**Remote-controlled walking toy robot**

**Who and why**
- For children who want a robot figure that walks at their command, and for parents who want one that lasts beyond the first week.
- We make components and small drives on our own lines, and will sell this to toy brands under their names. Work at the bench must be simple and repeatable.

**What it does**
- A standing two-legged figure with a hand-held infrared remote.
- Five commands: forward, back, left, right and a demonstration.
- The legs visibly stride, and it must not topple at each step.
- It obeys whichever way it faces. It has lights and sound.
- The child poses the arms by hand, and they stay put.

**Targets**
- 200,000 sets a year.
- Robot: at most 260 mm tall, and 450 g with cells.
- Remote: at most 110 mm long, 55 mm across the grip, and 100 g with cells.
- Top speed at least 0.12 m/s on fresh cells.
- 3 hours of play from one set of cells in the robot.

**Use and abuse**
- Smooth, dry indoor floors.
- A 30 N push on a hand, a foot, the face or the chest.
- A 90 N pull outward on an arm.
- Holding the feet while it drives must not break it.

**Must fit**
- AA cells (IEC LR6, up to 14.5 x 50.5 mm) in robot and remote.
- EN 71-1 and EN IEC 62115. Battery covers open only with a tool, and their fastener stays with the cover.

**Shop**
- We mould, blow-mould, die-cast, stamp, turn, form wire, print and assemble. Suppliers nearby offer circuit boards, motors, springs, rubber, sintered parts, textiles and packaging.

The designer's answer:

**A walk that cannot fall**

The hard line in the brief is a visible stride without toppling. A true walker stands on one foot at a time. With the feet 76 mm apart, the body would have to shift 38 mm sideways to stand over the middle of one foot, which needs driven hips and ankles and some sense of balance. A rigid figure on a wheeled base is safe but does not stride. I keep both feet on the floor and put a driven wheel in each. Driven together, they make the robot glide; driven in turn, they swing the legs. Two motors then give forward, back, turning and walking.

The hips are free and swing 8 degrees each way. With 54.5 mm from hip to ankle, a foot moves 54.5 x sin 8° = 7.6 mm either side of upright. A foot fixed to its leg would tilt with it and lift its front roller 51.8 x sin 8° = 7.2 mm. So two steel links, 15 mm apart, join a pivot fixed in the pelvis to the shoe and keep the sole level.

A 2 x 66 mm spring-steel rocker turns on a rib in the pelvis and reaches into both legs. One leg can go forward only as the other goes back, so the body stays between its feet. An extension spring in each leg draws it upright. It pulls 2 + 0.3 x 11.2 = 5.4 N, which gives 5.4 x 54.5 x (54.5/40 - 1) = 107 mN·m per radian. The body works against this: I allow 310 g above the feet, shared by two legs, which gives 0.31 x 9.81 / 2 x 54.5 = 83. The spring wins, and it also takes the play out of the links.

**Eighty-one to one inside a shoe**

A size 130 motor is cheap to feed and small enough to lie across the shoe. Lengthwise it would need a crown or worm gear. At 9,700 rpm and with a 22 mm wheel, I need about 81 to 1 for a toy's pace. Three stages would take 10:43 gears; at module 0.5 the last one has a tip radius of about 11.2 mm, and the axle is only 11 mm up. Four stages of 10:30 fit, and the gearcase clears the floor by 1.6 mm. Speed is 9,700 / 81 x π x 22 / 60 = 138 mm/s.

The motor gives 0.4 mN·m running. If the train passes on two thirds, the wheel gets about 20 mN·m. Rolling resistance of a tenth of the 390 g robot's weight needs 0.38 N x 11 mm = 4.2 mN·m, even with one foot doing all the work.

Stalled, the motor gives 2 mN·m, or 108 at the wheel. That puts 14 N on the last small gear's teeth, about 40 MPa with a form factor of 0.3. A held foot would do this daily. So the wheel hub is turned through an acetal clutch, whose four spring arms sit in twelve lobes and are sized to slip at about 50 mN·m. Tooth stress falls to 19 MPa.

Gears, gearcase and clutch are acetal, the three middle gears turning on 2 mm steel pins. The tyre is TPE for grip. The axle is cold-headed steel with a collar that locates its gear. The wheel and a roller under the toe hold the foot level; a skid under the heel, 1 mm off the floor, stops it tipping backward. Both feet are the same assembly, not mirrored, so each foot mould serves left and right.

**Arms that a child can wrench**

The arms are posed by hand, so they need friction and stops. Each arm has three hand-set joints: swing, spread and twist. O-rings squeezed from 1.5 to 1.25 mm give the friction. I estimate at least 20 mN·m, against 0.022 x 9.81 x 40 = 9 mN·m from a 22 g arm. Moulded lugs are the stops for swing and twist, and the ends of a slot for spread.

An acetal plug joins arm and shoulder. A straight 90 N pull shears its two lugs at 90 / 29 = 3 MPa. At full spread the hand is about 25 mm below the shoulder, so a pull there also levers on the stop with 90 x 25 = 2,250 mN·m, still to be worked out. A 30 N push on the hand is worse than the straight pull: where the web meets the journal, 4.6 mm of thickness would give 30 x 44 / 32.5, about 40 MPa. At the twist stop, torsion would add up to 30 MPa of shear. Together they make √(40² + 3 x 30²) = 66 MPa, and acetal yields at about 65. So the web is 6 mm thick. Bending falls to 30 x 44 / 55.5 = 24 MPa and shear to 19, which make √(24² + 3 x 19²) = 41 MPa.

**Cells, leads and voice**

Two AA cells run down to 1.8 V, below the receiver's 2.5 V. Four fresh ones give 6 V, above its 5.5 V limit. Three give 4.5 V, and 2.7 V when spent. They lie side by side in the back. The door has two hooks and one M2 screw with a waisted shank, which stays in the door and goes into a steel nut. The remote uses two cells lengthwise in its grip and the same kind of door.

The infrared receiver sits under a clear red insert at the crown, with nothing above it. The speaker lies behind holes in the back of the head. The main board, 52 x 39 mm, stands behind the chest lens and is to light it.

Each motor lead runs through the bored hip pivot and down the leg with slack. The way is 6.2 x 4.8 mm, so a 5.8 x 4.4 mm plug passes already crimped. The plugs differ so that none fits a harmful socket. Only the two motors share the same plug, and a driving test shows a swap. Each motor has its own resettable fuse.

**Halves that close round their joints**

At 200,000 a year the shells are injection moulded in ABS. Blow moulding would give hollow limbs, but not the bosses, bearing seats and ribs inside them. Walls are 1.6 mm, with 1.8 in the shoulders and 2 in the arms, which are handled most. Most outer walls have 1 degree of draft, and the seams lap by 1.1 mm. Head, torso and arms split front to back, so screws enter from behind. Legs split side to side, because their pivots run that way. Closing two halves traps the journals, the ear discs and the crown strip. Lenses are red polycarbonate, for toughness and light. Links and contacts are stamped.

Assembly starts with the foot drives. The shoe comes down over the drive as the motor plug is fed up through it. Each leg closes round its pivot and links, and the rocker joins the legs. Head, legs and arms are laid in the front of the torso, the leads are plugged in, and the back closes it with five screws. Taking off the back reaches the board and every plug. Each ankle pin is cemented to its own half of the leg and comes away with it, so a leg opens by its three screws.

**Check against the brief**

- Volume: the processes suit 200,000 sets a year; not costed.
- Bench work: to be timed in a trial build.
- Robot height: met, 230 mm of 260 over the crown insert.
- Robot mass: estimated at 390 g with cells; to be weighed.
- Remote: met on size, 99 mm of 110 long over the emitter and about 47 mm of 55 across the grips. Its mass is estimated at 80 g; to be weighed.
- Top speed: 138 mm/s worked out at the motor's rated speed; to be tested on fresh cells. Walking is slower: 15 mm of body travel in each 0.4 s step is 38 mm/s, and 138 / 2 = 69 is the most it could be. Striding misses the target; whether gliding may count has to be asked. If not, the wheels must turn at least 120 / 69 = 1.7 times as fast.
- Play time: 0.5 A for 3 hours is 1.5 Ah, near what an alkaline AA gives at that current; to be tested. If it falls short, the running current must come down.
- Stride without toppling: to be tested. I estimate 0.14 N at the foot for a full stride and 0.22 N to swivel the robot instead, a thin margin that depends on the floor. If it swivels, the leg springs must be weaker.
- Five commands, from any side: five keys and the crown receiver provide for this; range and reception to be tested.
- Lights and sound: two eye LEDs and a speaker are drawn; the chest LEDs and voice chip aren't in the model yet.
- Arms stay put: to be tested, as ring friction varies with grease and wear.
- 30 N pushes and 90 N pull: to be tested, once the pull's leverage on the spread stop is worked out. The push on the hand takes the arm plug to 41 MPa of the 65 at which acetal yields.
- Held feet: to be tested. A slipping clutch draws 0.44 A, and the motor's fuse is sure to trip only at 0.5 A, so it may slip for some time. The motor's heat and the clutch's wear must be worked out for that.
- Smooth floors: the soles clear the floor by 1.5 mm and the heel skids by 1 mm. That suits the brief but rules out carpet.
- AA cells: met, a 14.5 mm cell has 14.8 x 15.2 mm, and 56.5 - 50.5 - 1.7 for contacts and pip leaves 4.3 mm for the spring.
- Battery covers: met, one captive screw each, whose 2 mm thread can't slip back through its 1.65 mm hole.
- EN 71-1 and EN IEC 62115: to be tested.

design.py (build123d, millimetres) builds the pieces and their assembly, and ends with product, the parts list, where each made piece names the folder of its shop programs. Its other words: bodies: what moves as one, the first standing still; joins: how the copies of a body hold; joints: a tree, each at 0 in the pose drawn; stops: copies that meet at the end of a range; loops: pins that close a linkage; couples: gears, screws, belts and cables; rolls: how it runs on the floor; springs: their two ends; cables: drawn only; order: each copy with the way it comes from, and how far; show: about six seconds of the product at work; along: threaded on before the wire is fixed; beside: lies by the product; yearly: how many are made in a year; spec: the ratings, loads, sizes and flows of such a product; drives: what moves each axis. Part 1 of 3:

FILE: design.py
"""Infrared toy biped with a wheel drive in each foot, and its five-key remote."""

import functools
import math

from build123d import *


# ---------------------------------------------------------------- sizes
WALL, THIN, LAP, DRAFT = 1.6, 1.2, 1.1, 1.0  # shells, inner mouldings, lapped seams, degrees
SHOULDER_WALL, ARM_WALL = 1.8, 2  # these are handled most
PLAY, RUN = 0.1, 0.15  # a side, round moulded pieces that slide or turn; on the diameter, where they run on a pin
LEAD_IN, CRUSH = 0.3, 0.04  # a bore's chamfer; crush ribs 0.15 high take up a seat's scatter, and are drawn plain and so far in
COVE, ROOT, LEAN = 0.8, 0.4, 3  # inside corners between walls; at ribs and in small mouldings; degrees where a mould's halves shut on each other

# Axes. Heights are above the floor.
HEAD_Z = 187
SHOULDER_X, SHOULDER_Z, SWING, SPREAD, TWIST = 49.5, 132, 45, 48, 45
PLUG_DOWN = -36  # slope of the upper-arm axis when the arm hangs
LEG_X, HIP_Z, ANKLE_Z, STRIDE = 38, 79, 24.5, 8
REMOTE_AT = (126, 13, 0)

# Head, about the middle of the ear axis
HEAD_R, HEAD_END, EAR_RING_X, EAR_RING_R = 39.3, 51.5, 38.5, 27.4
HELMET, HELMET_RISE = [(14, 10.3, 14), (24.5, 15, 14), (28.6, 30, 30), (28.6, 50)], 1.3
CROWN, CROWN_RISE = [(10.2, 27, 8), (14.9, 32.4, 6), (14.7, 50)], 2.2
CROWN_INSERT = [(3.5, -18.5, 9), (9, -11, 30), (9, 11, 30), (3.5, 18.5, 9)]
EYE_X, EYE_Z, EYE_D, EYE_DOME = 22, -5, 18.6, 17
EAR_D = 37.4
NECK, NECK_TOP = (12, 8), 148.6  # half width, half depth; top of the torso

# Torso. Rows: height, half width, depth, fullness
CHEST = [(88, 38.6, 33.4, 0.83), (97, 38.8, 34.2, 0.83), (104, 39.4, 34.3, 0.82), (109, 41.2, 34.2, 0.8), (115, 42.3, 33.8, 0.8), (123, 42.6, 32.8, 0.8),
         (130, 41.8, 31.4, 0.8), (137, 39.8, 29.2, 0.8), (143, 36, 26, 0.8), (147, 30.5, 21.5, 0.8), (150, 23, 16, 0.8)]
WAIST = [(82, 37.9, 31.9, 0.84), (112, 37.9, 31.9, 0.84)]
PELVIS = [(57, 29, 19, 0.9), (61, 29, 24, 0.9), (66, 29, 28, 0.92), (73, 29, 30.4, 0.95), (82, 29, 31, 0.95), (104, 29, 31, 0.95)]
CHEST_EDGE = [(11, 93, 30), (29, 103, 30), (46, 104.6)]  # the chest's lower edge, from the middle out
BELT_EDGE = [(11, 88, 30), (25, 94, 20), (46, 94)]
PELVIS_EDGE = [(13, 61, 60), (31, 69.5)]
BELT_RISE, BACK = 1.3, 0.8  # the back is as deep as this share of the front
PLATES = [([(14.5, 72.5, 6), (27, 77.6, 1), (27, 96)], 0.6), ([(11, 77, 2), (15.5, 82, 2), (15.5, 91)], 1.2)]  # on the pelvis: outline, rise
CHEST_LENS = [(13.5, 99, 22), (24, 112, 12), (31.8, 115.5, 5), (30, 130, 14), (25, 135.8, 8), (16.5, 135.2, 8), (9.5, 120.2, 12)]
BEAD_D, BEAD_RISE, CHEST_BEADS, EYE_BEADS = 2, 0.4, (3.4, 54), (6.4, 14)  # inside the lenses: in from the rim or radius, count
PANEL_LINE = [(26.6, 139.3, 0), (34.4, 132.6, 16), (35.7, 114, 0), (34.7, 114, 0), (33.5, 132, 15), (26, 138.5, 0)]
COLLAR = [(9, 135, 40), (17, 139.5, 3), (13.2, 144.2, 1.5), (22.7, 147.5, 2), (22.7, 152)]
COLLAR_DEPTH = 26  # its outline holds at this depth, and leans out toward the seam

# Arm, hanging, about the shoulder's middle. Rows: height, inner and outer edge, half depth, fullness
BALL_R, ARM_ROOT_R, SHOULDER_FACE = 13, 14.3, -6.4
TORSO_FACE = -SHOULDER_X - SHOULDER_FACE  # where a shoulder's journal starts, along its way in
HOOD = [(-16, -15, 12.5, 12.5, 0.68), (-7, -17, 16, 14.8, 0.68), (2, -18, 18, 15.8, 0.68), (10, -18, 18.5, 15.6, 0.68), (18, -18, 17.8, 15, 0.68)]  # rows along x
HOOD_EDGE = [(-20, 2), (7.5, -4.5, 2), (12.3, 1.5, 8), (13.8, 10, 20), (12.8, 22), (-20, 22)]
ARM = [(-37, 10, 28.4, 9.6, 0.66), (-33, 7.3, 31.3, 11.5, 0.66), (-28, 4.8, 33, 12.6, 0.66), (-20, 2.5, 32.3, 13, 0.64), (-11, 1, 28.5, 12.3, 0.6),
       (-6, 0, 25.2, 11.3, 0.58), (-1, 0, 20.6, 9.8, 0.56), (4, 1, 14.6, 7, 0.56), (7, 1.5, 10.5, 5.5, 0.56)]
HAND = [(-61, 16.5, 26, 6, 0.62), (-57, 11.5, 27.4, 8.3, 0.62), (-53, 7.5, 28.4, 9.5, 0.62), (-47, 5.6, 29, 10, 0.62), (-41, 8, 28.6, 9.5, 0.62), (-35, 11, 27.4, 8.2, 0.62), (-29, 12, 27, 7.8, 0.62)]
WRIST_Z, PALM_Z = -35, -59.5
ARM_PAD, ARM_PAD_RISE = [(11, -26.4, 1), (30.4, -25.4, 1.6), (29.6, -17, 1.6), (11, -23.4, 1)], 0.6
HAND_PAD, HAND_PAD_RISE = [(24.5, -39, 2), (22, -57, 2), (36, -57), (36, -39)], 1.7
THUMB = [(5.6, -45, 2.4), (0, -53.6, 1.7), (3, -55.8, 1.7), (11, -50, 2.4)]
FINGERS = [[(24, -56, 2.4), (14, -57.8, 6), (8, -62, 1.7), (10, -65, 1.7), (24.5, -61, 3)], [(25, -56.5, 2.4), (16.5, -59, 6), (11.5, -62.4, 1.7), (13.5, -65.4, 1.7), (26, -61.5, 3)]]

# Leg, about the floor under the ankle. Rows: height, front, rear, depth of the outer half, of the inner half, fullness
LUG_R, LUG_DEPTH, LUG_EDGE = 13, (12, 8.3), (9, 2.6)  # outer half, inner half
CUFF = [(48, -13.6, 14.6, 13.6, 15, 0.66), (54, -14, 15, 14.4, 15.4, 0.66), (61, -14.6, 15.2, 15.4, 15.6, 0.66), (65, -14.6, 15.2, 15, 11.8, 0.7), (70, -14, 14.6, 13.4, 6.8, 0.74)]
BOOT = [(8, -31, 31, 26, 26, 0.64), (18, -30.5, 30.5, 26.6, 26.6, 0.64), (26, -28.5, 29, 26, 26.2, 0.64), (35, -24.5, 26, 23.6, 24.4, 0.64), (45, -19, 21, 19.4, 20.8, 0.64), (57, -13.8, 14.8, 14, 15, 0.66)]
CUFF_Z, CUFF_PAD, CUFF_PAD_RISE = (54, 68), (-10.5, 11, 56.5, 66.3, 2), 0.5
BOOT_VENTS, VENT = [(-15.5, 42.3), (-13.5, 38.6)], (1.8, 3.6, 25, 0.4)  # blind, on the outer side: width, length, slant, depth
BOOT_ARCH = [(-40, 37), (-25, 34.5, 6), (-16.5, 25, 20), (-11, 11.5, 2), (10.5, 12.5, 12), (21.5, 29, 10), (40, 32), (40, 0), (-40, 0)]
BOOT_BAND, BAND_RISE = [(-40, 52), (-19, 46.5, 8), (-11.5, 36, 20), (-8.6, 15, 3), (14, 15.5), (14, 9), (-40, 9)], 0.7
DISC_D, DISC_SEAT = 15, 26.6
ROCKER_R, ROCKER_L = 8, 66  # a steel rod under the hips, from leg to leg

# Shoe. Rows: height, half width, toe, heel, fullness
SHOE = [(0, 21.9, -43, 36.6, 0.76), (8, 21.7, -42.6, 36.3, 0.76), (14, 21.3, -40.8, 35.6, 0.76), (19, 20.4, -37.2, 34, 0.76), (23, 19, -31.6, 30.5, 0.74), (26, 16, -24, 25, 0.7), (28, 11, -13, 16, 0.66)]
TOWER = [(12, 19.3, -19.5, 27, 0.78), (24, 19.1, -18.5, 25, 0.76), (29, 18.6, -17, 21.5, 0.74), (32, 17.6, -15.4, 18, 0.72), (34, 16, -13.5, 15, 0.7)]
SOLE_Z = (1.5, 3, 4)  # underside, floor, seam
WELT = [(-50, 0), (-50, 9.5), (-30, 12, 40), (-14, 17, 10), (40, 15), (40, 0)]

# Remote, about the middle of its foot
PAD_Z = 71.6  # middle of the key pad
REMOTE_HEAD = [(0, 24.2, 17, 0.62), (10, 23.1, 16.6, 0.62), (18.7, 19.8, 14.9, 0.6), (24, 14.8, 12.2, 0.58), (28.5, 8.2, 8.2, 0.56)]  # x, half height, depth, fullness
REMOTE_END = 27.5
HANDLE = [(-1, 11, 7.4, 0.7), (3, 16.8, 11, 0.7), (7, 19.4, 12.6, 0.7), (12, 20.9, 13.5, 0.7), (20, 22, 14.2, 0.7), (30, 21.8, 14.5, 0.7), (40, 20, 14.5, 0.7), (47, 18.6, 14.4, 0.7), (55, 18.4, 14, 0.7), (66, 17, 12, 0.7)]
KEY_PANEL, PANEL_RISE = [(15, -16, 22), (23.4, -6, 22), (23.4, 6, 22), (15, 15, 22)], 0.6
GRIP, GRIP_RISE = [(18, 6.6), (9, 15, 22), (9, 38, 22), (18, 49.4), (30, 49.4), (30, 6.6)], 1.5
GRIP_GROOVES = [(15.4, 15), (23.8, 11.6), (32.2, 11.6), (40.6, 14.6)]  # height, inner end

GRIP_PEG = (13, 19.6, 36.4)  # x, two heights
CAP_LINE = [(-16, 92.4), (0, 89.4, 60), (16, 92.4), (16, 93.2), (0, 90.2, 59), (-16, 93.2)]
TURN_KEY = [(9.6, -9.9, 1.2), (17, -6.6, 10), (20.2, 0, 10), (17, 6.6, 10), (9.6, 9.9, 1.2)]  # about the middle of the pad
DRIVE_KEY = [(2.5, 4.8, 4), (4, 2.3, 0.6), (7.3, 2.3, 0.8), (5.2, 11, 1.2)]
TURN_ARROW, DRIVE_ARROW, ARROW_DEPTH = (11.6, 14.6, 18, 1.5, 3.2), (5.9, 8, 10.2, 1.2, 2.4), 0.25  # tail, shoulder, tip, half widths
DEMO_Z, DEMO_D, KEY_RISE = 41, 9.4, 2.2
INDICATOR_Z, EMITTER_Z, KNOB_D = 87, 90.6, 17
REMOTE_SCREWS = [(21, 66), (-21, 66), (18.8, 24), (-18.8, 24)]

# Tapping screws for plastics: thread, length, head, pilot, clearance hole, boss
LARGE, SMALL = (2.3, 8, 4.4, 1.8, 2.5, 4.8), (2, 6, 3.8, 1.55, 2.2, 4.2)
HEAD_SCREWS = [(33, 20), (-33, 20), (33, -20), (-33, -20)]
TORSO_SCREWS = [(28.2, 141.1), (-28.2, 141.1), (32.4, 97.9), (-32.4, 97.9), (0, 66)]
ARM_SCREWS = [(20.5, -26), (18, -48)]
HIP_SCREW, BOOT_SCREWS = (-13, 82), [(-13.4, 41.5), (15, 41.5)]
SOLE_SCREWS = [(9.5, -35), (-9.5, -35), (15.6, 17.2), (-15.6, 17.2)]

# Inside of the head and the torso
EYE_SEAT, EYE_TILT, EYE_TURN, EYE_SCREWS = 27.6, 20, 67, [(6, EYE_Z), (-6, EYE_Z)]
EYE_KEY = 9.3  # radius to the peg that clocks a lens
EYE_LED_Y = THIN + WALL + 1 - EYE_SEAT
SPEAKER_D, SPEAKER_SEAT, SPEAKER_H, SPEAKER_SCREWS = 27, 33, 5, [(19, 0), (-19, 0)]
SOUND_HOLES = [(0, 0, 1), (4.5, 0, 6), (9, 15, 12)]  # radius, first angle, count
LENS_SEAT, LENS_RISE, LENS_EAR, LENS_SCREWS = 22.5, 1.8, 2, [(0, 124.6), (0, 95.2), (27.5, 108.5), (-27.5, 108.5)]
BOARD_T, BOARD_Y, BOARD_Z, BOARD_SIZE = 1.6, -12, 114.5, (52, 39)
BOARD_SCREWS = [(0, 130.3), (22, 99), (-22, 99)]
# JST XH, PH and ZH, Molex PicoBlade: pitch, length beyond the end pins, width, height, height with the plug in
SERIES = {"XH": (2.5, 4.9, 5.75, 7, 9.8), "PH": (2, 3.9, 4.5, 6, 8), "ZH": (1.5, 3, 3.5, 4.5, 5.6), "PicoBlade": (1.25, 3, 3.2, 4.2, 5.7)}
# Place, series and ways. Only the two motors share a plug, so no lead fits a socket that would harm it
SOCKETS = {"supply": (-21, 112, "XH", 2), "left motor": (13, 100, "PH", 2), "right motor": (-13, 100, "PH", 2), "eyes": (-11, 130, "ZH", 2), "speaker": (11, 130, "PicoBlade", 2), "receiver": (12, 118, "PH", 3)}
RECEIVER, RECEIVER_Z = (5, 7, 2.8), 36.4  # the receiver's body, and its underside above the ear axis
CHEST_LEDS = [(22, 126), (-22, 126), (0, 108)]
SWITCH_AT, SWITCH_SEAT, SWITCH_FACE, SWITCH_THROW, SWITCH_EARS = (-30.5, 118), 17.2, 25, 3, 7.5

# Bays for AA cells (IEC LR6, 14.5 x 50.5 at most): places of the cells, lower end, face, places of the door's hooks, hook width
CELL_D, CELL_L, CELL_PITCH, BAY_L, BAY_DEPTH = 14.3, 50.3, 14.8, 56.5, 15.2
ROBOT_BAY = ((-CELL_PITCH, 0, CELL_PITCH), 83, 30, (-CELL_PITCH, CELL_PITCH), 5)
REMOTE_BAY = ((-CELL_PITCH / 2, CELL_PITCH / 2), 11, 15.6, (0,), 3.2)
DOOR_EAR, DOOR_CUP, HOOK_REACH, REMOTE_BACK = 5.5, 1.9, 2.2, 0.9  # the screw's head lies in a cup
DOOR_SCREW, DOOR_WAIST, DOOR_HOLE = (2, 8, 4), (1.4, 2.6), 1.65  # captive M2: thread, length, head; waist, length of thread; the hole that keeps it
DOOR_SLIDE, NUT_FLATS, NUT_H = HOOK_REACH + 0.3, 4, 1.6  # ISO 4032 M2
SCREW_SLOT = DOOR_WAIST[1] + 0.2  # the loosened screw's thread slides with the door in a slot so deep
CONTACT_T, CONTACT_W, CONTACT_H, TAG = 0.5, 9, 11.8, (3.2, 4.8)
CONTACT_R, TAG_HOLE, PIP_D, PIP_H, HORN = 0.7, 1, 2.4, 0.7, 1.7  # a pip meets the cell's plus or centres a spring; two horns reach up to the door
CONTACT_GRIP = 0.04  # a plate's barbed edges bite into their slot; they are drawn plain and so much too wide
SPRING_D, SPRING_WIRE, SPRING_FREE = 5, 0.5, 8.2
SPRING_L = BAY_L - CELL_L - 2 * CONTACT_T - PIP_H

# Inside of the remote
KEY_DECK, KEY_TRAVEL, TACT_H, REMOTE_BOARD_Y = 11.6, 0.25, 5, -3
KEY_FLANGE = KEY_DECK - 0.4  # so that no tolerance can hold a switch down
TACT_AT = {"forward": (0, PAD_Z + 7.8), "back": (0, PAD_Z - 7.8), "left": (-13.6, PAD_Z), "right": (13.6, PAD_Z), "demo": (0, DEMO_Z)}
REMOTE_BOARD = [(9, 34, 1), (9, 56, 1), (18.4, 61, 1), (18.4, 85, 3), (10, 89.5, 1)]
REMOTE_BOARD_SCREWS, REMOTE_BOARD_PADS = [(13, 82.5), (-13, 82.5)], [(0, 39), (7, 62), (-7, 62)]
REMOTE_SUPPLY, EMITTER_PADS = (5, 49.5), EMITTER_Z - 7  # solder pads

# Joints set by hand: a journal carries a greased O-ring, and behind its bearing two lugs are its head and its stops
SWING_RING, TWIST_RING, SPREAD_RING = 10, 7, 6  # bores of the O-rings
RING_CORD, GLAND, JOURNAL_PLAY = 1.5, 1.25, 0.25  # a cord is squeezed to the gland's depth, by 17%
RING_AT, BEARING, JOURNAL_L, LUG_T, LUG_H, LUG_ANGLE = 6, (5.2, 8), 10.8, 2.6, 2.2, 35
PLUG_R, PLUG_T, PLUG_SECTOR, SPREAD_PIN, GATE_FLAT = 14.1, 6, 38, 4.15, 3.9

# Hip: a link before and one behind its axis keep the foot level, and a spring between them draws the leg upright
CRANK, CRANK_PIN, LINK_T, LINK_FIT, LINK_PIN = 7.5, 3.2, 1.2, 0.1, 20
LINK_L = HIP_Z - ANKLE_Z
LINK = [(2.4, -2.4, 2.2), (2.4, 2, 2), (1.6, 4.5, 4), (1.6, LINK_L - 5, 4), (2.9, LINK_L - 2.2, 2), (2.9, LINK_L + 2.9, 2.7)]
FORK, LINK_PIN_END = [(-3.2, -0.8), (0.8, 2.45)], 1.9  # the shoe's two ribs that take the pins; the floor of their holes
LEG_SPRING_Z, LEG_SPRING_D, LEG_SPRING_WIRE, SPRING_PEG = (30, 70), 4, 0.5, 2.4  # heights of its pin and its peg
FOOT_PINS = [(-CRANK, ANKLE_Z), (CRANK, ANKLE_Z), (0, LEG_SPRING_Z[0])]
HIP_D, HIP_PLAY, HIP_HEAD, HIP_FLATS, HIP_FLATS_X, HIP_WALL_X = 11, 0.3, 3, 7.4, (19.6, 29.1), 26.3
HIP_CELL, HIP_CELL_R = (67, 69.4), 1.5  # floor of the cell under the pivot, at its two walls; the cells' corners
PLUG_WAY = (6.2, 4.8)  # a JST PHR-2 plug, 5.8 x 4.4, passes through shoe and hip pivot on its lead
HIP_STOP = (3.2, 7, 11)  # a lug above the axis: half width, inner and outer radius
PIN_HOLE, ANKLE_BORE = 1.97, 4.25  # the first grips a knurled 2 mm pin

# Foot drive: four stages of 10 : 30
MODULE, PINION_TEETH, WHEEL_TEETH, SHIFT, BACKLASH = 0.5, 10, 30, 0.3, 0.12
CENTRES, STAGE = MODULE * (PINION_TEETH + WHEEL_TEETH) / 2, WHEEL_TEETH / PINION_TEETH
MOTOR_AT, MOTOR_FACE, MOTOR_RPM, TRAIN_ANGLES = (-12, 11.7), 8.5, 9700, (11, 46, -46)
CAN_D, CAN_FLATS, CAN_L, CAN_EDGE = 20.1, 15.1, 25, 0.8  # size 130
GEAR_W, GEAR_STEP, GEAR_X, GEAR_ROOM, SHAFT_D = 2.4, 3, 4.3, 8.2, 2
PIN_L, PIN_FLOOR = (8, 13, 12), 0.8
GEAR_GATE, GATE_RELIEF = 3.8, 0.4  # radius to the gate in a compound gear's recess; depth of the cover's groove over it
CASE_FLOOR, CASE_SEAM, CASE_SCREWS = 2.6, 10, [(6.2, 5.3), (16.3, 23.2)]
WHEEL_D, WHEEL_W, WHEEL_X, HUB_D = 22, 6, -4.2, 17
AXLE_X, AXLE_L, AXLE_COLLAR, AXLE_RIB = -8.2, 22, (3.2, GEAR_X - 0.25, GEAR_X + 0.45), (-7, -5.6)  # collar: diameter, faces; the shoe's bearing beyond the wheel
CLUTCH_LOBES, CLUTCH_BORE, CLUTCH_ARM, CLUTCH_W, CLUTCH_NOSE, CLUTCH_SLEEVE = 12, (6.9, 7.45), (5.3, 6.5), 2.7, (6.68, 1.4), 4.6  # radii; a nose's radius and size
ROLLER_D, ROLLER_W, ROLLER_Y, ROLLER_PIN = 12, 5, -30.4, 38
LEAD_HOLE, SKID_Y, SKID_Z = (-8, -6), 32.6, 1

# ---------------------------------------------------------------- modelling tools
X, Y, Z = Vector(1, 0, 0), Vector(0, 1, 0), Vector(0, 0, 1)
# A frame: the two directions of a sketch, and the way that its depth runs
FRONT, REAR, RIGHT, LEFT, UP, DOWN = (X, Z, -Y), (X, Z, Y), (Y, Z, X), (Y, Z, -X), (X, Y, Z), (X, Y, -Z)
STANDING = (Align.CENTER, Align.CENTER, Align.MIN)


def spot(frame, u, v, w):
    return frame[0] * u + frame[1] * v + frame[2] * w


def polar(r, degrees, about=(0, 0)):
    return about[0] + r * math.cos(math.radians(degrees)), about[1] + r * math.sin(math.radians(degrees))


def twin(half):
    """A symmetric outline from its right half."""
    return [*half, *((-u, *rest) for u, *rest in reversed(half))]


def oblong(u0, u1, v0, v1, r=0):
    return [(u0, v0, r), (u1, v0, r), (u1, v1, r), (u0, v1, r)]


def shifted(corners, du, dv):
    return [(u + du, v + dv, *r) for u, v, *r in corners]


def turned(corners, degrees):
    return [(*polar(v, degrees + 90, polar(u, degrees)), *r) for u, v, *r in corners]


def outline(corners, frame, w=0, grow=0):
    """A closed wire through corners (u, v, radius), offset outward by grow."""
    points = [Vector(*c[:2]) for c in corners]
    hand = math.copysign(1, sum(a.cross(b).Z for a, b in zip(points, points[1:] + points[:1])))
    bends = []
    for k, (p, corner) in enumerate(zip(points, corners)):
        come, go = p - points[k - 1], points[(k + 1) % len(points)] - p
        a, b = come.normalized(), go.normalized()
        half_turn = math.atan2(a.cross(b).Z, a.dot(b)) * hand / 2
        out = (a + b).cross(Z).normalized() * hand
        p += out * (grow / math.cos(half_turn))
        r = min(corner[2], 0.48 * min(come.length, go.length) / abs(math.tan(half_turn))) if corner[2:] and corner[2] else 0
        r = r and max(r + grow * math.copysign(1, half_turn), 0.2)
        reach, sag = r * abs(math.tan(half_turn)), math.copysign(r / math.cos(half_turn) - r, half_turn)
        bends.append([spot(frame, q.X, q.Y, w) for q in ([p - a * reach, p - out * sag, p + b * reach] if r else [p])])
    edges = []
    for bend, following in zip(bends, bends[1:] + bends[:1]):
        edges += [Edge.make_three_point_arc(*bend)] if len(bend) > 1 else []
        edges.append(Edge.make_line(bend[-1], following[0]))
    return Wire(edges)


def prism(corners, frame, w0, w1, grow=0, draft=0):
    """An outline drawn from depth w0 to w1; with draft it narrows on the way."""
    start = outline(corners, frame, w0, grow)
    if not draft:
        return Solid.extrude(Face(start), frame[2] * (w1 - w0))
    return Solid.make_loft([start, outline(corners, frame, w1, grow - abs(w1 - w0) * math.tan(math.radians(draft)))], ruled=True)


def peg(frame, at, d, w0, w1, draft=0):
    """A round pin or hole, d across at depth w0; with draft it narrows toward w1."""
    plane, length = Plane(spot(frame, *at, w0), x_dir=frame[0] * 0.6 + frame[1] * 0.8, z_dir=frame[2] * (w1 - w0)), abs(w1 - w0)
    return Solid.make_cone(d / 2, d / 2 - length * math.tan(math.radians(draft)), length, plane) if draft else Solid.make_cylinder(d / 2, length, plane)


def bore(frame, at, d, mouth, floor, draft=0):
    """A hole for a pin, with a lead-in at its mouth."""
    way = math.copysign(1, floor - mouth)
    return peg(frame, at, d, mouth, floor, draft) + peg(frame, at, d + 2 * LEAD_IN + 0.2, mouth - 0.1 * way, mouth + (LEAD_IN + 0.1) * way, 45)


def rounded(solid, way, r):
    """The solid with the edges of its furthest face along way rounded. Cut from a piece, it leaves round inside corners."""
    return solid.fillet(r, max(solid.faces(), key=lambda f: f.center().dot(way)).edges())


def rooted(room, ribs, r):
    """A room less the ribs that stand in it, with their roots rounded."""
    for each in ribs:
        rest = room - each
        room = rest.fillet(r, new_edges(room, each, combined=rest))
    return room


def leaning(corners, frame, w0, w1, depth, grow):
    """A window whose edges lean out toward the seam, for the mould's shut-off; its outline holds at that depth."""
    return prism(corners, frame, w0, w1, grow + (depth - w0) * math.tan(math.radians(LEAN)), LEAN)


def layer(frame, w0, w1):
    return prism(oblong(-300, 300, -300, 300), frame, w0, w1)


def spun(corners, axis, radial, grow=0):
    """An outline of corners (along the axis, radius, corner radius) turned about that axis."""
    return Solid.revolve(Face(outline(corners, (axis, radial, axis.cross(radial)), 0, grow)), 360, Axis((0, 0, 0), axis))


def between(rows, s):
    """The row at s, on curves through the given rows that never overshoot them."""
    k = max(0, min(len(rows) - 2, sum(r[0] <= s for r in rows) - 1))
    rate = lambda i, c: (rows[i + 1][c] - rows[i][c]) / (rows[i + 1][0] - rows[i][0])
    h = rows[k + 1][0] - rows[k][0]
    t, row = (s - rows[k][0]) / h, [s]
    for c in range(1, len(rows[0])):
        pairs = [(rate(max(i - 1, 0), c), rate(min(i, len(rows) - 2), c)) for i in (k, k + 1)]
        p, q = (2 * a * b / (a + b) if a * b > 0 else 0 for a, b in pairs)
        row.append((1 + 2 * t) * (1 - t) ** 2 * rows[k][c] + t * (1 - t) ** 2 * h * p + t * t * (3 - 2 * t) * rows[k + 1][c] + t * t * (t - 1) * h * q)
    return row


def stations(rows, inset, inward):
    """Evenly spaced rows of the surface that lies inset inside the given one. inward: the sign by which each size moves."""
    first, last = rows[0][0], rows[-1][0]
    fine = [between(rows, first + (last - first) * k / 200) for k in range(201)]
    if inset:
        slope = lambda k, c: (fine[min(k + 1, 200)][c] - fine[max(k - 1, 0)][c]) / (fine[min(k + 1, 200)][0] - fine[max(k - 1, 0)][0])
        curves = []
        for c, sign in enumerate(inward, 1):
            curve = []
            for k, row in enumerate(fine):
                step = sign * inset / math.hypot(1, slope(k, c))
                if not curve or row[0] - step * slope(k, c) > curve[-1][0] + 0.05:
                    curve.append((row[0] - step * slope(k, c), row[c] + step))
            curves.append(curve)
        first, last = max(first + inset / 2, *(c[0][0] for c in curves)), min(last - inset / 2, *(c[-1][0] for c in curves))
        fine = [[s := first + (last - first) * k / 100, *(between(c, s)[1] for c in curves), between(rows, s)[-1]] for k in range(101)]
    run = [0]
    for a, b in zip(fine, fine[1:]):
        run.append(run[-1] + math.hypot(b[0] - a[0], max(abs(q - p) for p, q in zip(a[1:-1], b[1:-1]))))
    count = 2 if len(rows) == 2 else 13
    return [between([(r, *row) for r, row in zip(run, fine)], run[-1] * k / (count - 1))[1:] for k in range(count)]


def hull(rows, frame, inset=0):
    """Half a sculpted body, lofted through rows (v, u0, u1, depth, fullness). It leans in by the draft, and runs on a little past its seam."""
    sections = []
    for v, u0, u1, depth, full in stations(rows, inset, (1, -1, -1)):
        middle, half, rise = (u0 + u1) / 2, (u1 - u0) / 2, full * depth
        side = [(half - w * math.tan(math.radians(DRAFT)), w) for w in (-0.6 * rise, -0.4 * rise, -0.2 * rise, rise)] + [(full * half, depth)]
        poles = [spot(frame, middle + u, v, w) for u, w in twin(side)]
        sections.append(Wire([Edge.make_bspline(poles, [0] * 4 + [0.2, 0.2, 1.2, 1.2, 2.2, 2.2] + [2.4] * 4, 3), Edge.make_line(poles[-1], poles[0])]))
    return Solid.make_loft(sections)


def mound(rows, inset=0):
    """A body lofted upward through level outlines (height, half width, front, rear, fullness)."""
    sections = []
    for z, half, front, rear, full in stations(rows, inset, (-1, 1, -1)):
        middle, reach = (front + rear) / 2, (rear - front) / 2
        side = [(full * half, rear), (half, middle + full * reach), (half, middle - full * reach), (full * half, front)]
        poles = [(x, y, z) for x, y in [(0, rear), *twin(side), (0, rear)]]
        sections.append(Wire([Edge.make_bspline(poles, [0] * 4 + [1, 1, 2, 2, 3, 3] + [4] * 4, 3)]))
    return Solid.make_loft(sections)


def centred(rows, deep=1):
    return [(v, -half, half, depth * deep, full) for v, half, depth, full in rows]


def above(edge, top, frame, inset):
    """All that lies between a symmetric lower edge and the height top."""
    return prism(twin([*edge, (edge[-1][0], top)]), frame, -3, 45, -inset, DRAFT)


# ---------------------------------------------------------------- outer forms; each also gives the surfaces that lie inset inside it
@functools.cache
def barrel(inset, radial=(0, 1, 0)):
    """The head's body of revolution."""
    end, ring, step = HEAD_END - inset, EAR_RING_R - inset, EAR_RING_X - 0.2 * inset
    with BuildPart() as part:
        with BuildSketch(Plane((0, 0, 0), x_dir=X, z_dir=X.cross(Vector(radial)))) as profile:
            with BuildLine():
                Polyline((step, ring), (end - 1, ring - 0.5), (end, 16), (end, 0), (-end, 0), (-end, 16), (1 - end, ring - 0.5), (-step, ring))
                ThreePointArc((-step, ring), (0, HEAD_R - inset), (step, ring))
            make_face()
            fillet(profile.vertices().filter_by(lambda v: abs(v.X) > step + 1 and v.Y > 20), 4.5 - inset)
        revolve(axis=Axis.X)
    return part.part


@functools.cache
def head_form(frame, inset=0):
    seam, under = tuple(-frame[2]), NECK_TOP - HEAD_Z
    form = barrel(inset, seam) & prism(oblong(-60, 60, under, 60), frame, -3, 45, -inset, DRAFT)
    form += prism(oblong(-NECK[0], NECK[0], under - 2 * WALL - (5 if inset else 0), -30), frame, -3, NECK[1] - inset, -inset, DRAFT)
    if not inset:
        form += barrel(-HELMET_RISE, seam) & prism(twin(HELMET), frame, -3, 45, draft=DRAFT)
        form += prism(oblong(-NECK[0] - 2, NECK[0] + 2, under - 2 * WALL - 0.2, under - WALL - 0.15), frame, -2.5, NECK[1] + 2, draft=DRAFT)
    return form


@functools.cache
def chest(frame, inset):
    return hull(centred(CHEST, 1 if frame is FRONT else BACK), frame, inset)


def chest_top(inset):
    return chest(FRONT, inset) & above([(46, 125)], NECK_TOP, FRONT, inset)


@functools.cache
def torso_form(frame, inset=0):
    deep = 1 if frame is FRONT else BACK
    waist, pelvis = centred(WAIST, deep), centred(PELVIS, deep)
    form = chest(frame, inset) & above(CHEST_EDGE, NECK_TOP, frame, inset)
    form += hull(waist, frame, inset) & above(shifted(BELT_EDGE, 0, 0.3), 109, frame, inset)
    form += hull(pelvis, frame, inset) & above(PELVIS_EDGE, 102, frame, inset)
    if not inset:
        form += hull(waist, frame, -BELT_RISE) & prism(twin(BELT_EDGE + shifted(CHEST_EDGE, 0, -1.3)[::-1]), frame, -3, 45, draft=0.55)
    if not inset and frame is FRONT:
        for corners, rise in PLATES:
            form += hull(pelvis, frame, -rise) & prism(twin(corners), frame, 12, 40, draft=DRAFT)
    if frame is REAR:
        form += prism(oblong(-5.4, 8, -12.4, 12.4, 3), frame, 8 - 2 * inset, SWITCH_FACE - inset, -inset, DRAFT).translate(spot(frame, *SWITCH_AT, 0))
    return form


def hood_edge(frame, inset):
    """The hood's outline; its inside is open toward the arm."""
    return prism([HOOD_EDGE[0], (22, -7.9), (22, 22), HOOD_EDGE[-1]] if inset else HOOD_EDGE, frame, -3, 20, -inset, DRAFT)


@functools.cache
def shoulder_form(frame, inset=0):
    hood = hull(HOOD, (Z, X, frame[2]), inset) & hood_edge(frame, inset)
    ball = Solid.make_sphere(BALL_R - inset, Plane((0, 0, 0), x_dir=-frame[2], z_dir=X))
    return (hood + ball) & prism([(SHOULDER_FACE, -25), (25, -25), (25, 25), (-20.5, 25), (SHOULDER_FACE, 6.2)], frame, -2, 20, -inset, DRAFT)


@functools.cache
def arm_form(frame, inset=0):
    form = hull(ARM, frame, inset) & prism(oblong(-9, 45, WRIST_Z, 15), frame, -3, 20, -inset, DRAFT)
    form += hull(HAND, frame, inset) & prism(oblong(-9, 45, PALM_Z, WRIST_Z + 4.5), frame, -3, 20, -inset, DRAFT)
    if not inset:
        form += hull(HAND, frame, -HAND_PAD_RISE) & prism(HAND_PAD, frame, -3, 20, draft=DRAFT)
    if not inset and frame is FRONT:
        form += hull(ARM, frame, -ARM_PAD_RISE) & prism(ARM_PAD, frame, 2, 20, draft=DRAFT)
    return form


@functools.cache
def leg_form(frame, inset=0):
    """The left leg's outer (RIGHT) or inner (LEFT) half."""
    side = frame is LEFT
    cuff, boot = ([(*r[:3], r[3 + side], r[5]) for r in rows] for rows in (CUFF, BOOT))
    lug = prism([(-LUG_R, 60), (LUG_R, 60), (LUG_R, HIP_Z + LUG_R, LUG_R), (-LUG_R, HIP_Z + LUG_R, LUG_R)], frame, -3, LUG_DEPTH[side] - inset, -inset, DRAFT)
    rim = lug.faces().sort_by(Axis((0, 0, 0), frame[2]))[-1].edges().sort_by(Axis.Z)[1:]
    form = lug.fillet(LUG_EDGE[side] - inset, rim)
    form += hull(cuff, frame, inset) & prism(oblong(-40, 40, 49.5, CUFF_Z[1]), frame, -3, 30, -inset, DRAFT)
    form += hull(boot, frame, inset) & prism(oblong(-40, 40, 0, CUFF_Z[0]), frame, -3, 30, -inset, DRAFT)
    if not inset:
        form += hull(boot, frame, -BAND_RISE) & prism(BOOT_BAND, frame, -3, 30, draft=DRAFT)
    if not inset and frame is RIGHT:
        width, length, slant, depth = VENT
        form += hull(cuff, frame, -CUFF_PAD_RISE) & prism(oblong(*CUFF_PAD), frame, 4, 30, draft=DRAFT)
        vents = [shifted(turned(oblong(-width / 2, width / 2, -length / 2, length / 2, 0.6), slant), *at) for at in BOOT_VENTS]
        form = form.cut(*(prism(vent, frame, 10, 30, draft=-DRAFT) - hull(boot, frame, depth) for vent in vents))
    return form


@functools.cache
def shoe_form(inset=0):
    form = mound(SHOE, inset) + (mound(TOWER, inset) & layer(UP, 14, TOWER[-1][0] - 0.2 - inset))
    return form if inset else form + (mound(SHOE, -BAND_RISE) & prism(shifted(WELT, 0, 1), RIGHT, -30, 30))


@functools.cache
def remote_head(frame, inset):
    rows = centred(sorted(set(twin(REMOTE_HEAD))), 1 if frame is FRONT else REMOTE_BACK)
    return hull(rows, (Z, X, frame[2]), inset).translate(Z * PAD_Z)


@functools.cache
def handle(frame, inset):
    return hull(centred(HANDLE, 1 if frame is FRONT else REMOTE_BACK), frame, inset)


@functools.cache
def remote_form(frame, inset=0):
    form = (remote_head(frame, inset) + handle(frame, inset)) & prism(oblong(-REMOTE_END, REMOTE_END, -0.03, 110), frame, -3, 25, -inset, 0.6)
    if not inset and frame is FRONT:
        form += remote_head(frame, -PANEL_RISE) & prism(shifted(twin(KEY_PANEL), 0, PAD_Z), frame, 5, 25)
    return form


# ---------------------------------------------------------------- features that several mouldings share
def shell(form, frame, inside=(), outside=(), tongue=False, wall=WALL, blended=()):
    """Half a shell with its inner features standing in it; the blended ones have round roots. The seam laps: one half has a tongue, the other a rebate."""
    skin = form(frame).fuse(*outside) if outside else form(frame)
    if tongue:
        skin -= layer(frame, -20, 0) - (form(frame, wall / 2 + 0.05) & layer(frame, -LAP, 1))
    else:
        skin = (skin & layer(frame, 0, 60)) - (form(frame, wall / 2 - 0.05) & layer(frame, -1, LAP))
    return skin - rooted(form(frame, wall), blended, ROOT).cut(*inside)


def pilot(frame, at, screw, mouth, floor):
    """The drafted hole in which a tapping screw forms its thread."""
    return peg(frame, at, screw[3] + 0.1, mouth, floor, 0.55)


def post(frame, at, screw=LARGE, top=-2, foot=42):
    """A cored boss for a tapping screw, from depth top out into the wall."""
    return peg(frame, at, screw[5], top, foot, -0.6) - pilot(frame, at, screw, top - 1, max(top, 0) + 9.5 * screw[3])


def sleeve(frame, at, screw=LARGE, top=-2):
    """The wall round a screw well."""
    return peg(frame, at, screw[2] + 2.9, top, 42, -0.6)


def well(frame, at, screw=LARGE, floor=-LAP):
    """The room for a screw's head and driver, and the hole under it."""
    return peg(frame, at, screw[2] + 0.5, floor + WALL, 45, -0.6) + peg(frame, at, screw[4], floor - 1, floor + 3)


def rib(frame, u0, u1, v0, v1, top=-2, foot=42):
    return prism(oblong(u0, u1, v0, v1), frame, top, foot, draft=-0.55)


def seat(frame, d, u0, u1, v=0):
    """A U-shaped seat along the frame's first direction, open toward the seam."""
    a, b, c, e, f = (spot(frame, u0, v + s * d / 2, w) for s, w in ((1, -4), (1, 0), (0, d / 2), (-1, 0), (-1, -4)))
    return Solid.extrude(Face(Wire([Edge.make_line(a, b), Edge.make_three_point_arc(b, c, e), Edge.make_line(e, f), Edge.make_line(f, a)])), frame[0] * (u1 - u0))


def journal_radius(ring):
    return ring / 2 + GLAND - JOURNAL_PLAY / 2


def grooved(ring, at):
    """The corners of an O-ring's groove in a journal's profile."""
    r, half = journal_radius(ring), RING_CORD / 2 + 0.15
    return [(at - half - 0.05, r), (at - half, ring / 2), (at + half, ring / 2), (at + half + 0.05, r)]


def sector(frame, first, last):
    """All that lies between two angles about the frame's first direction, counted from the seam."""
    return prism([(0, 0), polar(60, first), polar(60, last)], (frame[1], frame[2], frame[0]), -90, 90)


def journal(frame, start, ring):
    """A cored journal along the frame's first direction, from the face at start, with its ring groove and its two lugs."""
    r, core, radial = journal_radius(ring), ring / 2 - 2.3, frame[1] * 0.6 - frame[2] * 0.8
    shaft = spun([(-0.9, 0), (-0.9, r), *grooved(ring, RING_AT), (JOURNAL_L + 0.1, r), (JOURNAL_L + 0.2, core + 0.1), (0.4, core), (0.4, 0)], frame[0], radial)
    flange = spun([(JOURNAL_L - LUG_T, r - 1), (JOURNAL_L - LUG_T + 0.07, r + LUG_H), (JOURNAL_L - 0.07, r + LUG_H), (JOURNAL_L, r - 1)], frame[0], radial)
    return shaft.fuse(*(flange & sector(frame, at - LUG_ANGLE, at + LUG_ANGLE) for at in (0, 180))).translate(frame[0] * start)


def bearing(frame, start, swing, v0=-30, v1=30):
    """The rib in which a journal's ring runs, and behind it the wedge that stops the lugs."""
    stop = rib(frame, start + BEARING[1] - 1, start + JOURNAL_L - 0.1, -1.5, 1.5) & sector(frame, swing + LUG_ANGLE, 180 - swing - LUG_ANGLE)
    return rib(frame, start + BEARING[0], start + BEARING[1], v0, v1) + stop


def journal_room(frame, start, ring):
    return seat(frame, ring + 2 * GLAND, start - 1, start + JOURNAL_L + 0.3)


def bay_sizes(bay):
    """Half width, lower and upper end, floor and face of a battery bay."""
    cells, low, face = bay[:3]
    return cells[-1] + CELL_PITCH / 2, low, low + BAY_L, face - BAY_DEPTH, face


def contacts(bay):
    """Middle, end (0 lower, 1 upper) and width of each contact plate."""
    cells, link = bay[0], CELL_PITCH + CONTACT_W
    if len(cells) == 3:
        return [(cells[0], 0, CONTACT_W), (cells[2] / 2, 0, link), (cells[0] / 2, 1, link), (cells[2], 1, CONTACT_W)]
    return [(cells[0], 0, CONTACT_W), (cells[1], 0, CONTACT_W), (0, 1, link)]


def nut_seat(bay):
    """The depth at which the door's nut bears."""
    return bay[2] - DOOR_CUP - SCREW_SLOT - THIN


def bay_pack(bay):
    """What a bay adds to the outside of a rear shell."""
    half, low, high, floor, face = bay_sizes(bay)
    ear = prism(oblong(-3.2, 3.2, low - DOOR_EAR - 3.2, low + 4, 3), REAR, face - DOOR_CUP, floor + 3, draft=-DRAFT)
    return prism(oblong(-half - 1.7, half + 1.7, low - 1.8, high + 4.6, 2.5), REAR, face, floor + 3, draft=-DRAFT) + ear


def bay_block(bay):
    """What a bay takes from the room inside, and the boss for its door's nut."""
    half, low, high, floor, face = bay_sizes(bay)
    return rib(REAR, -half - 1.3, half + 1.3, low - 1.3, high + 1.3, floor - 1.55), peg(REAR, (0, low - DOOR_EAR), NUT_FLATS + 3, nut_seat(bay) - NUT_H - 0.5, face - DOOR_CUP, -0.6)


def hook_ramps(bay):
    """The bay's end wall leans back round each window for a hook, for the mould's shut-off."""
    half, low, high, floor, face = bay_sizes(bay)
    ramp = [(floor, high - CONTACT_T / 2), (floor, high), (face + 1, high + (BAY_DEPTH + 1) * math.tan(math.radians(LEAN))), (face + 1, high - CONTACT_T / 2)]
    return [prism(ramp, RIGHT, x - bay[4], x + bay[4]) & prism(oblong(x - bay[4] / 2 - 0.6, x + bay[4] / 2 + 0.6, high - 1, high + 2), REAR, floor - 1, face + 2, draft=-0.55) for x in bay[3]]


def bay_room(bay):
    """The bay itself, with dividers and the slots that hold the contacts, the slot and the hole for the door's screw, and the pocket that grips its nut."""
    half, low, high, floor, face = bay_sizes(bay)
    dividers = [prism(oblong(x + CELL_PITCH / 2 - 0.7, x + CELL_PITCH / 2 + 0.7, low + 6, high - 6, 0.5), REAR, floor - 1, floor + 4.5, draft=0.6) for x in bay[0][:-1]]
    stands, slots = [], hook_ramps(bay)
    for x, end, width in contacts(bay):
        at = lambda reach, back=0: sorted((high + back, high - reach) if end else (low - back, low + reach))
        stands += [prism(oblong(x + s * width / 2 - 1.1, x + s * width / 2 + 1.1, *at(1.62, 1)), REAR, floor - 1, floor + CONTACT_H, draft=0.55) for s in (1, -1)]
        slots.append(prism(oblong(x - width / 2, x + width / 2, *at(CONTACT_T)), REAR, floor, face + 1, draft=-0.55))
        if width == CONTACT_W:
            slots.append(prism(oblong(x - TAG[0] / 2 - 0.2, x + TAG[0] / 2 + 0.2, *at(1.2)), REAR, floor - 3, floor + 0.5))
    room = rounded(prism(oblong(-half, half, low, high, 1), REAR, floor, face + 1, draft=-0.55).cut(*dividers), -Y, COVE).cut(*stands).fuse(*slots)
    ear, nut, clear = (0, low - DOOR_EAR), nut_seat(bay), DOOR_SCREW[0] / 2 + 0.2
    slot = prism(oblong(-clear - 0.1, clear + 0.1, ear[1] - DOOR_SLIDE - 2, ear[1] + clear + 0.1, 1), REAR, nut + THIN, face, draft=-0.55)
    hexagon = [polar((NUT_FLATS / 2 - CRUSH) / math.cos(math.radians(30)), 60 * k, ear) for k in range(6)]
    pocket = prism(hexagon, REAR, nut, nut - NUT_H) + prism(hexagon, REAR, nut - NUT_H, nut - NUT_H - 0.6, draft=-25)
    return [room, slot, peg(REAR, ear, 2 * clear, nut - 0.5, nut + THIN + 0.5), pocket]


def hook_room(bay):
    """Coring above a bay, open to it where the door's hooks catch."""
    half, low, high, floor, face = bay_sizes(bay)
    pocket = prism(oblong(1 - half, half - 1, high + 1.55, high + 3), REAR, face - WALL, floor - 4, draft=-0.55)
    return pocket.fuse(*(prism(oblong(x - bay[4] / 2 - 0.3, x + bay[4] / 2 + 0.3, high + 0.05, high + 2.6), REAR, face - WALL, floor - 4, draft=-0.55) for x in bay[3]))


def door(bay):
    half, low, high, floor, face = bay_sizes(bay)
    with BuildPart() as part:
        with BuildSketch(Plane.XZ.offset(-face)):
            with Locations((0, (low + high) / 2 + 1.2)):
                RectangleRounded(2 * half + 3.2, BAY_L + 5.8, 2.4)
            with Locations((0, low - DOOR_EAR + 3)):
                SlotOverall(13.4, 7.4, rotation=90)
        extrude(amount=-WALL)
        chamfer(part.faces().sort_by(Axis.Y)[-1].edges(), 0.6)
        for x in bay[3]:
            add(prism(oblong(x - bay[4] / 2 - 0.2, x + bay[4] / 2 + 0.2, high - 0.3, high + 9), REAR, face - 1, face + 3), mode=Mode.SUBTRACT)
            hook = [(face + 0.5, -1.8), (face + 0.5, -0.3), (face - WALL - 0.2, -0.25), (face - WALL - 0.2, HOOK_REACH - 0.6), (face - WALL - 0.6, HOOK_REACH), (face - 3, HOOK_REACH), (face - 3, -1.7)]
            add(prism(shifted(hook, 0, high), RIGHT, x - bay[4] / 2, x + bay[4] / 2))
        add(peg(REAR, (0, low - DOOR_EAR), 7, face + 0.5, face - DOOR_CUP, DRAFT))
        add(peg(REAR, (0, low - DOOR_EAR), DOOR_SCREW[2] + 0.7, face + WALL - DOOR_CUP, face + 3, -0.6), mode=Mode.SUBTRACT)
        add(bore(REAR, (0, low - DOOR_EAR), DOOR_HOLE, face + WALL - DOOR_CUP, face - 3), mode=Mode.SUBTRACT)  # the screw's thread is driven through once, and stays behind it
    return part.part


def along(way, frame):
    """The frame with its first direction turned to way, for features on a joint's axis."""
    return way, way.cross(Y) if way.X > 0 else -way.cross(Y), frame[2]


# ---------------------------------------------------------------- head
def head_openings(frame):
    """For the crown strip and the ear discs."""
    return [prism(twin(CROWN), frame, -3, 42, 0.4, 0.6), *(seat(frame, EAR_D + 2 * PLAY, s * (HEAD_END - 2.3), s * (HEAD_END + 2)) for s in (1, -1))]


def head_half(frame, inside):
    stops = [rib(frame, *sorted((s * 42.5, s * (HEAD_END - 3.5))), z - 0.6, z + 0.6, 14) for s in (1, -1) for z in (9, -9)]
    with BuildPart() as part:
        add(shell(head_form, frame, tongue=frame is REAR, blended=inside + stops))
        for s in (1, -1):  # the line round each ear ring
            add(spun([(s * 41.6, 28), (s * 41.8, 26.9), (s * 42.4, 26.9), (s * 42.6, 28)], X, -frame[2]), mode=Mode.SUBTRACT)
        add(head_openings(frame), mode=Mode.SUBTRACT)
    return part.part


def make_head_front():
    eyes = [(s * EYE_X, EYE_Z) for s in (1, -1)]
    inside = [post(FRONT, at) for at in HEAD_SCREWS] + [post(FRONT, at, SMALL, EYE_SEAT - THIN) for at in EYE_SCREWS]
    with BuildPart() as part:
        add(head_half(FRONT, inside + [peg(FRONT, at, EYE_D + 2.8, EYE_SEAT, 42, -1.5) for at in eyes]))
        add([peg(FRONT, at, EYE_D + 0.45, EYE_SEAT - 1, 42, 1.2) for at in eyes], mode=Mode.SUBTRACT)
    return part.part


def make_head_rear():
    ring = peg(REAR, (0, 0), SPEAKER_D + 2.8, SPEAKER_SEAT - 2, 42, -0.6) - peg(REAR, (0, 0), SPEAKER_D + 0.2, 20, SPEAKER_SEAT) - peg(REAR, (0, 0), SPEAKER_D - 1.6, 30, 43, 0.6)
    inside = [sleeve(REAR, at) for at in HEAD_SCREWS] + [post(REAR, at, SMALL, SPEAKER_SEAT - SPEAKER_H) for at in SPEAKER_SCREWS]
    with BuildPart() as part:
        add(head_half(REAR, inside + [ring]))
        add([well(REAR, at) for at in HEAD_SCREWS], mode=Mode.SUBTRACT)
        add([peg(REAR, polar(r, first + 360 * k / count), 1.6, SPEAKER_SEAT, 45) for r, first, count in SOUND_HOLES for k in range(count)], mode=Mode.SUBTRACT)
    return part.part


def eye_dome(inset):
    """It leans toward +x, with the face round it."""
    return Solid.make_sphere(EYE_DOME - inset, Plane(spot(FRONT, -13.7 * math.sin(math.radians(EYE_TILT)), 0, 22.5), x_dir=Y, z_dir=Z))


def beaded(room, ceiling, places, r):
    """A lens's hollow under ceiling(inset), with its corner rounded, less the beads that scatter its light."""
    return rounded(room & ceiling(0), -Y, r).cut(*(peg(FRONT, at, BEAD_D, 20, 42) - ceiling(BEAD_RISE) for at in places))

def make_eye_lens():
    radius, count = EYE_BEADS
    with BuildPart() as part:
        add(peg(FRONT, (0, 0), EYE_D + 0.2, EYE_SEAT, 42, 1.2) & eye_dome(0))
        add(peg(FRONT, (0, 0), EYE_D + 2.4, EYE_SEAT - THIN, EYE_SEAT))
        add(beaded(peg(FRONT, (0, 0), EYE_D - 2.3, EYE_SEAT - 2, 42, 1.2), lambda inset: eye_dome(1.3 + inset), [polar(radius, 360 * k / count) for k in range(count)], ROOT), mode=Mode.SUBTRACT)
        add(peg(FRONT, (EYE_KEY, 0), 1.8, EYE_SEAT - 0.5, EYE_SEAT - THIN - WALL))
    return part.part


def make_eye_plate():
    with BuildPart() as part:
        with BuildSketch(Plane.XZ):
            Rectangle(2 * EYE_X, 10)
            with Locations((EYE_X, 0), (-EYE_X, 0)):
                Circle(EYE_D / 2 + 1.2)
            for s in (1, -1):  # notches for the lenses' pegs
                angle = s * EYE_TURN - 90
                with Locations(polar(EYE_KEY + 1, angle, (s * EYE_X, 0))):
                    SlotCenterToCenter(2, 1.9, rotation=angle, mode=Mode.SUBTRACT)
        extrude(amount=-WALL)
        add(prism(oblong(-17.5, 17.5, -4.6, 4.6, 3), REAR, WALL - 0.5, WALL + 5, draft=DRAFT))  # a rim, against a push on an eye
        add(prism(oblong(-17.5, 17.5, -4.6, 4.6, 3), REAR, WALL, WALL + 6, -1.4, -DRAFT), mode=Mode.SUBTRACT)
        add([peg(FRONT, (s * EYE_X, 0), 7.4, 0, 1.3) for s in (1, -1)])
        add([peg(FRONT, (s * EYE_X, 0), 5.1, -3, 3) for s in (1, -1)], mode=Mode.SUBTRACT)  # for 5 mm LEDs
        add([peg(FRONT, (x, 0), SMALL[4], -3, 3) for x, z in EYE_SCREWS], mode=Mode.SUBTRACT)
    return part.part


def make_speaker_clamp():
    with BuildPart() as part:
        with BuildSketch(Plane.XZ):
            SlotCenterToCenter(2 * SPEAKER_SCREWS[0][0], 7)
            with Locations(*SPEAKER_SCREWS):
                Circle(SMALL[4] / 2, mode=Mode.SUBTRACT)
        extrude(amount=WALL)
        with BuildSketch(Plane.XZ.offset(WALL)):
            SlotOverall(29, THIN)
        extrude(amount=1.4)
    return part.part


def make_ear_disc():
    """About the head's end face."""
    r = EAR_D / 2
    with BuildPart() as part:
        with BuildSketch():
            add(Face(outline([(-3.4, r + 1.5), (-2.2, r + 1.5), (-2.2, r, 0.3), (2.2, r - 0.1, 1.2), (3.1, 15.8), (2.3, 15.2), (2.3, 14), (3.5, 13.2), (3.6, 10.8), (4.9, 10.3), (5, 0),
                              (3.6, 0), (3.5, 9.2, COVE), (2.2, 9.8, COVE), (1, 13.4, COVE), (0.9, r - 1.5, COVE), (-3.4, r - 1.3)], UP)))
        revolve(axis=Axis.X)
    return part.part


def crown_skin(inset):
    return barrel(inset, (0, 0, -1))


def make_crown_strip():
    stems = [prism(oblong(s * 13.3, s * 18, -9, 9), UP, 30, 45, draft=-0.6) for s in (1, -1)]
    with BuildPart() as part:
        add(crown_skin(-CROWN_RISE) & prism(twin(CROWN), REAR, -42, 42, -0.1))
        add(crown_skin(0.4).cut(*stems), mode=Mode.SUBTRACT)
        add([crown_skin(WALL + 0.05) & prism(oblong(s * 13.8, s * 17, -8.5, 8.5), UP, 30, 45) for s in (1, -1)])  # tabs under the head's wall
        add(crown_skin(WALL + THIN), mode=Mode.SUBTRACT)
        add(prism(twin(CROWN_INSERT), UP, 33, 45, draft=1.2), mode=Mode.SUBTRACT)
    return part.part


def make_crown_insert():
    """The infrared receiver lies between two stepped ribs under its dome, where it is seen from all sides."""
    half, top = RECEIVER[0] / 2 + 0.05, RECEIVER_Z + RECEIVER[2]
    ribs = [rib(UP, s * half, s * (half + 1.2), -3, 3, RECEIVER_Z + 0.4, 44) + rib(UP, s * (half - 0.45), s * (half + 0.5), -2.6, 2.6, top, 44) for s in (1, -1)]
    with BuildPart() as part:
        add(crown_skin(-CROWN_RISE - 1.5) & prism(twin(CROWN_INSERT), UP, 30, 45, draft=1.2))
        fillet(max(part.faces(), key=lambda f: f.center().Z).edges(), 1.2)
        add(crown_skin(0.45) & prism(twin(CROWN_INSERT), UP, 30, 45, THIN + 0.1, 2))
        add(crown_skin(0.45 + THIN), mode=Mode.SUBTRACT)
        add(rounded(crown_skin(-CROWN_RISE) & prism(twin(CROWN_INSERT), UP, 30, 45, -1.2, 1.2), Z, COVE), mode=Mode.SUBTRACT)
        add([each & crown_skin(-CROWN_RISE - 0.7) for each in ribs])
    return part.part


# ---------------------------------------------------------------- torso
def neck_room(frame):
    floor = NECK[1] + PLAY
    return leaning(oblong(-NECK[0], NECK[0], NECK_TOP - 5, NECK_TOP + 5), frame, -3, floor, floor, PLAY - (floor + 3) * math.tan(math.radians(DRAFT)))


def collar_window(play=0):
    return leaning(twin(COLLAR), FRONT, 0, 38, COLLAR_DEPTH, -play)


def torso_openings(frame):
    """Seats for the shoulders' journals, the hip pivots' flats and the rocker's middle, and the notches in which the legs' stop lugs and the rocker's ends swing."""
    half, inner, outer = HIP_STOP
    notch = [(-3, inner - 0.8), *turned([(half, inner - 0.3), (half, outer + 1.2)], -STRIDE), (-3, outer + 0.7)]
    sweep, rod = SHAFT_D / 2 + ROCKER_R * math.sin(math.radians(STRIDE)) + 0.3, SHAFT_D / 2 + 0.2
    start, end = HIP_FLATS_X[0] - 1, HIP_FLATS_X[1] + 2
    openings = [seat(frame, SHAFT_D + RUN, -2, 2, HIP_Z - ROCKER_R)]
    for axis in (along(X, frame), along(-X, frame)):
        flats = seat(axis, HIP_D + 0.1, start, end) & prism(oblong(start - 1, end + 1, -HIP_FLATS / 2, HIP_FLATS / 2), axis, -4, HIP_D, 0.08 - CRUSH, 0.55)  # they wedge in
        across = (frame[2], Z, axis[0])
        notches = [prism(notch, across, HIP_WALL_X - 1, end), prism(oblong(-3, sweep, -ROCKER_R - rod, rod - ROCKER_R), across, start, end)]
        openings += [journal_room(axis, TORSO_FACE, SWING_RING).translate(Z * SHOULDER_Z), *(room.translate(Z * HIP_Z) for room in (flats, *notches))]
    return openings


def hip_cradle(axis, room):
    """The two walls that carry a hip pivot, and the two ribs between them that hold its flats."""
    back, near, far, inner, outer = HIP_FLATS_X[0] + 0.1, HIP_FLATS_X[0] + 0.1 + WALL, HIP_WALL_X, HIP_FLATS / 2 - 0.2, HIP_FLATS / 2 + 1.3
    walls = [(back, HIP_CELL[0] - 0.8, HIP_CELL_R), (back - 2.5, HIP_CELL[0] - 2.4), (back - 2.5, 55), (30, 55), (30, HIP_Z + 14), (far, HIP_Z + 14), (far, HIP_Z + outer, COVE), (near, HIP_Z + outer, COVE), (near, HIP_Z + 7), (back, HIP_Z + 7)]
    under = [(near, HIP_CELL[0]), (far, HIP_CELL[1]), (far, HIP_Z - outer), (near, HIP_Z - outer)]
    cells = [oblong(near, far, HIP_Z - inner, HIP_Z + inner, HIP_CELL_R), [(*corner, HIP_CELL_R) for corner in under]]
    return prism(walls, axis, -2, 42, draft=-0.55).cut(*(rounded(prism(cell, axis, -2.5, 42, draft=0.55) & room, axis[2], ROOT) for cell in cells))


def torso_half(frame, inside, blended):
    fulcrum = rib(frame, -0.7, 0.7, 58, HIP_Z - ROCKER_R + 3.4) - peg(frame, TORSO_SCREWS[-1], LARGE[5] - 1, -3, 45)  # for the rocker; the lowest screw's boss stands in it
    inside, pelvis = [*inside, fulcrum], hull(centred(PELVIS, 1 if frame is FRONT else BACK), frame, WALL + 0.05)
    for axis in (along(X, frame), along(-X, frame)):
        inside = [*inside, hip_cradle(axis, pelvis), bearing(axis, TORSO_FACE, SWING, -10.5, 14).translate(Z * SHOULDER_Z)]
    with BuildPart() as part:
        add(shell(torso_form, frame, inside, tongue=frame is REAR, blended=blended))
        add(torso_openings(frame), mode=Mode.SUBTRACT)
    return part.part


def make_torso_front():
    bosses = [post(FRONT, at) for at in TORSO_SCREWS] + [post(FRONT, at, LARGE, BOARD_T - BOARD_Y) for at in BOARD_SCREWS] + [post(FRONT, at, SMALL, LENS_SEAT) for at in LENS_SCREWS]
    on_step = [boss for boss in bosses if abs(boss.center().X) < 25 and 90 < boss.center().Z < 100]  # they stand on the step from the chest to the belt
    lines = [prism([(s * x, z, r) for x, z, r in PANEL_LINE], FRONT, 10, 40) - chest(FRONT, 0.45) for s in (1, -1)]
    with BuildPart() as part:
        add(torso_half(FRONT, on_step, [boss for boss in bosses if boss not in on_step]))
        add([prism(twin(CHEST_LENS), FRONT, LENS_SEAT + 0.5, 40, 0.25, 1.2), collar_window(), *lines], mode=Mode.SUBTRACT)
    return part.part


def coved_pack():
    """The outside of the robot's bay, with its foot rounded into the chest and into the pelvis."""
    pack, coves = bay_pack(ROBOT_BAY), []
    for skin, low, high in ((chest(REAR, 0.03), 103.5, 147), (hull(centred(PELVIS, BACK), REAR, 0.03), 70, 95)):
        air = prism(oblong(-27, 27, low - 2, high + 2), REAR, 14, 33) - skin
        coves.append(prism(oblong(-26, 26, low, high), REAR, 15, 32) - rooted(air, [pack], COVE))
    return pack.fuse(*coves)


def make_torso_rear():
    (x, z), (box, nut_boss) = SWITCH_AT, bay_block(ROBOT_BAY)
    sleeves, posts = [sleeve(REAR, at) for at in TORSO_SCREWS], [post(REAR, (x, z + s * SWITCH_EARS), SMALL, SWITCH_SEAT) for s in (1, -1)]
    with BuildPart() as part:
        add(torso_half(REAR, [*sleeves[2:4], nut_boss], [*sleeves[:2], sleeves[4], box, *posts]))
        add(coved_pack() - torso_form(REAR, 0.6))
        add([*bay_room(ROBOT_BAY), *(well(REAR, at) for at in TORSO_SCREWS)], mode=Mode.SUBTRACT)
        add(hook_room(ROBOT_BAY), mode=Mode.SUBTRACT)
        add(prism(oblong(x - 1.9, x + 1.9, z - 2 - SWITCH_THROW / 2, z + 2 + SWITCH_THROW / 2), REAR, SWITCH_FACE - 3, SWITCH_FACE + 1), mode=Mode.SUBTRACT)
        add([neck_room(REAR), collar_window(-PLAY)], mode=Mode.SUBTRACT)
    return part.part


def make_neck_collar():
    with BuildPart() as part:
        add(chest_top(0.3) & collar_window(0.17))
        add(chest_top(WALL + 0.1) & prism(twin([(12, 133.2, 30), (24.8, 144, 8), (24.8, 152)]), FRONT, LAP + 0.2, 38, draft=0.6))  # flange
        add(chest_top(WALL + THIN), mode=Mode.SUBTRACT)
        add(chest_top(WALL - 0.02) & prism(oblong(-NECK[0] - 2.4, NECK[0] + 2.4, 142, 152), FRONT, -1, NECK[1] + 2.4, draft=0.6), mode=Mode.SUBTRACT)
        add(neck_room(FRONT), mode=Mode.SUBTRACT)
    return part.part
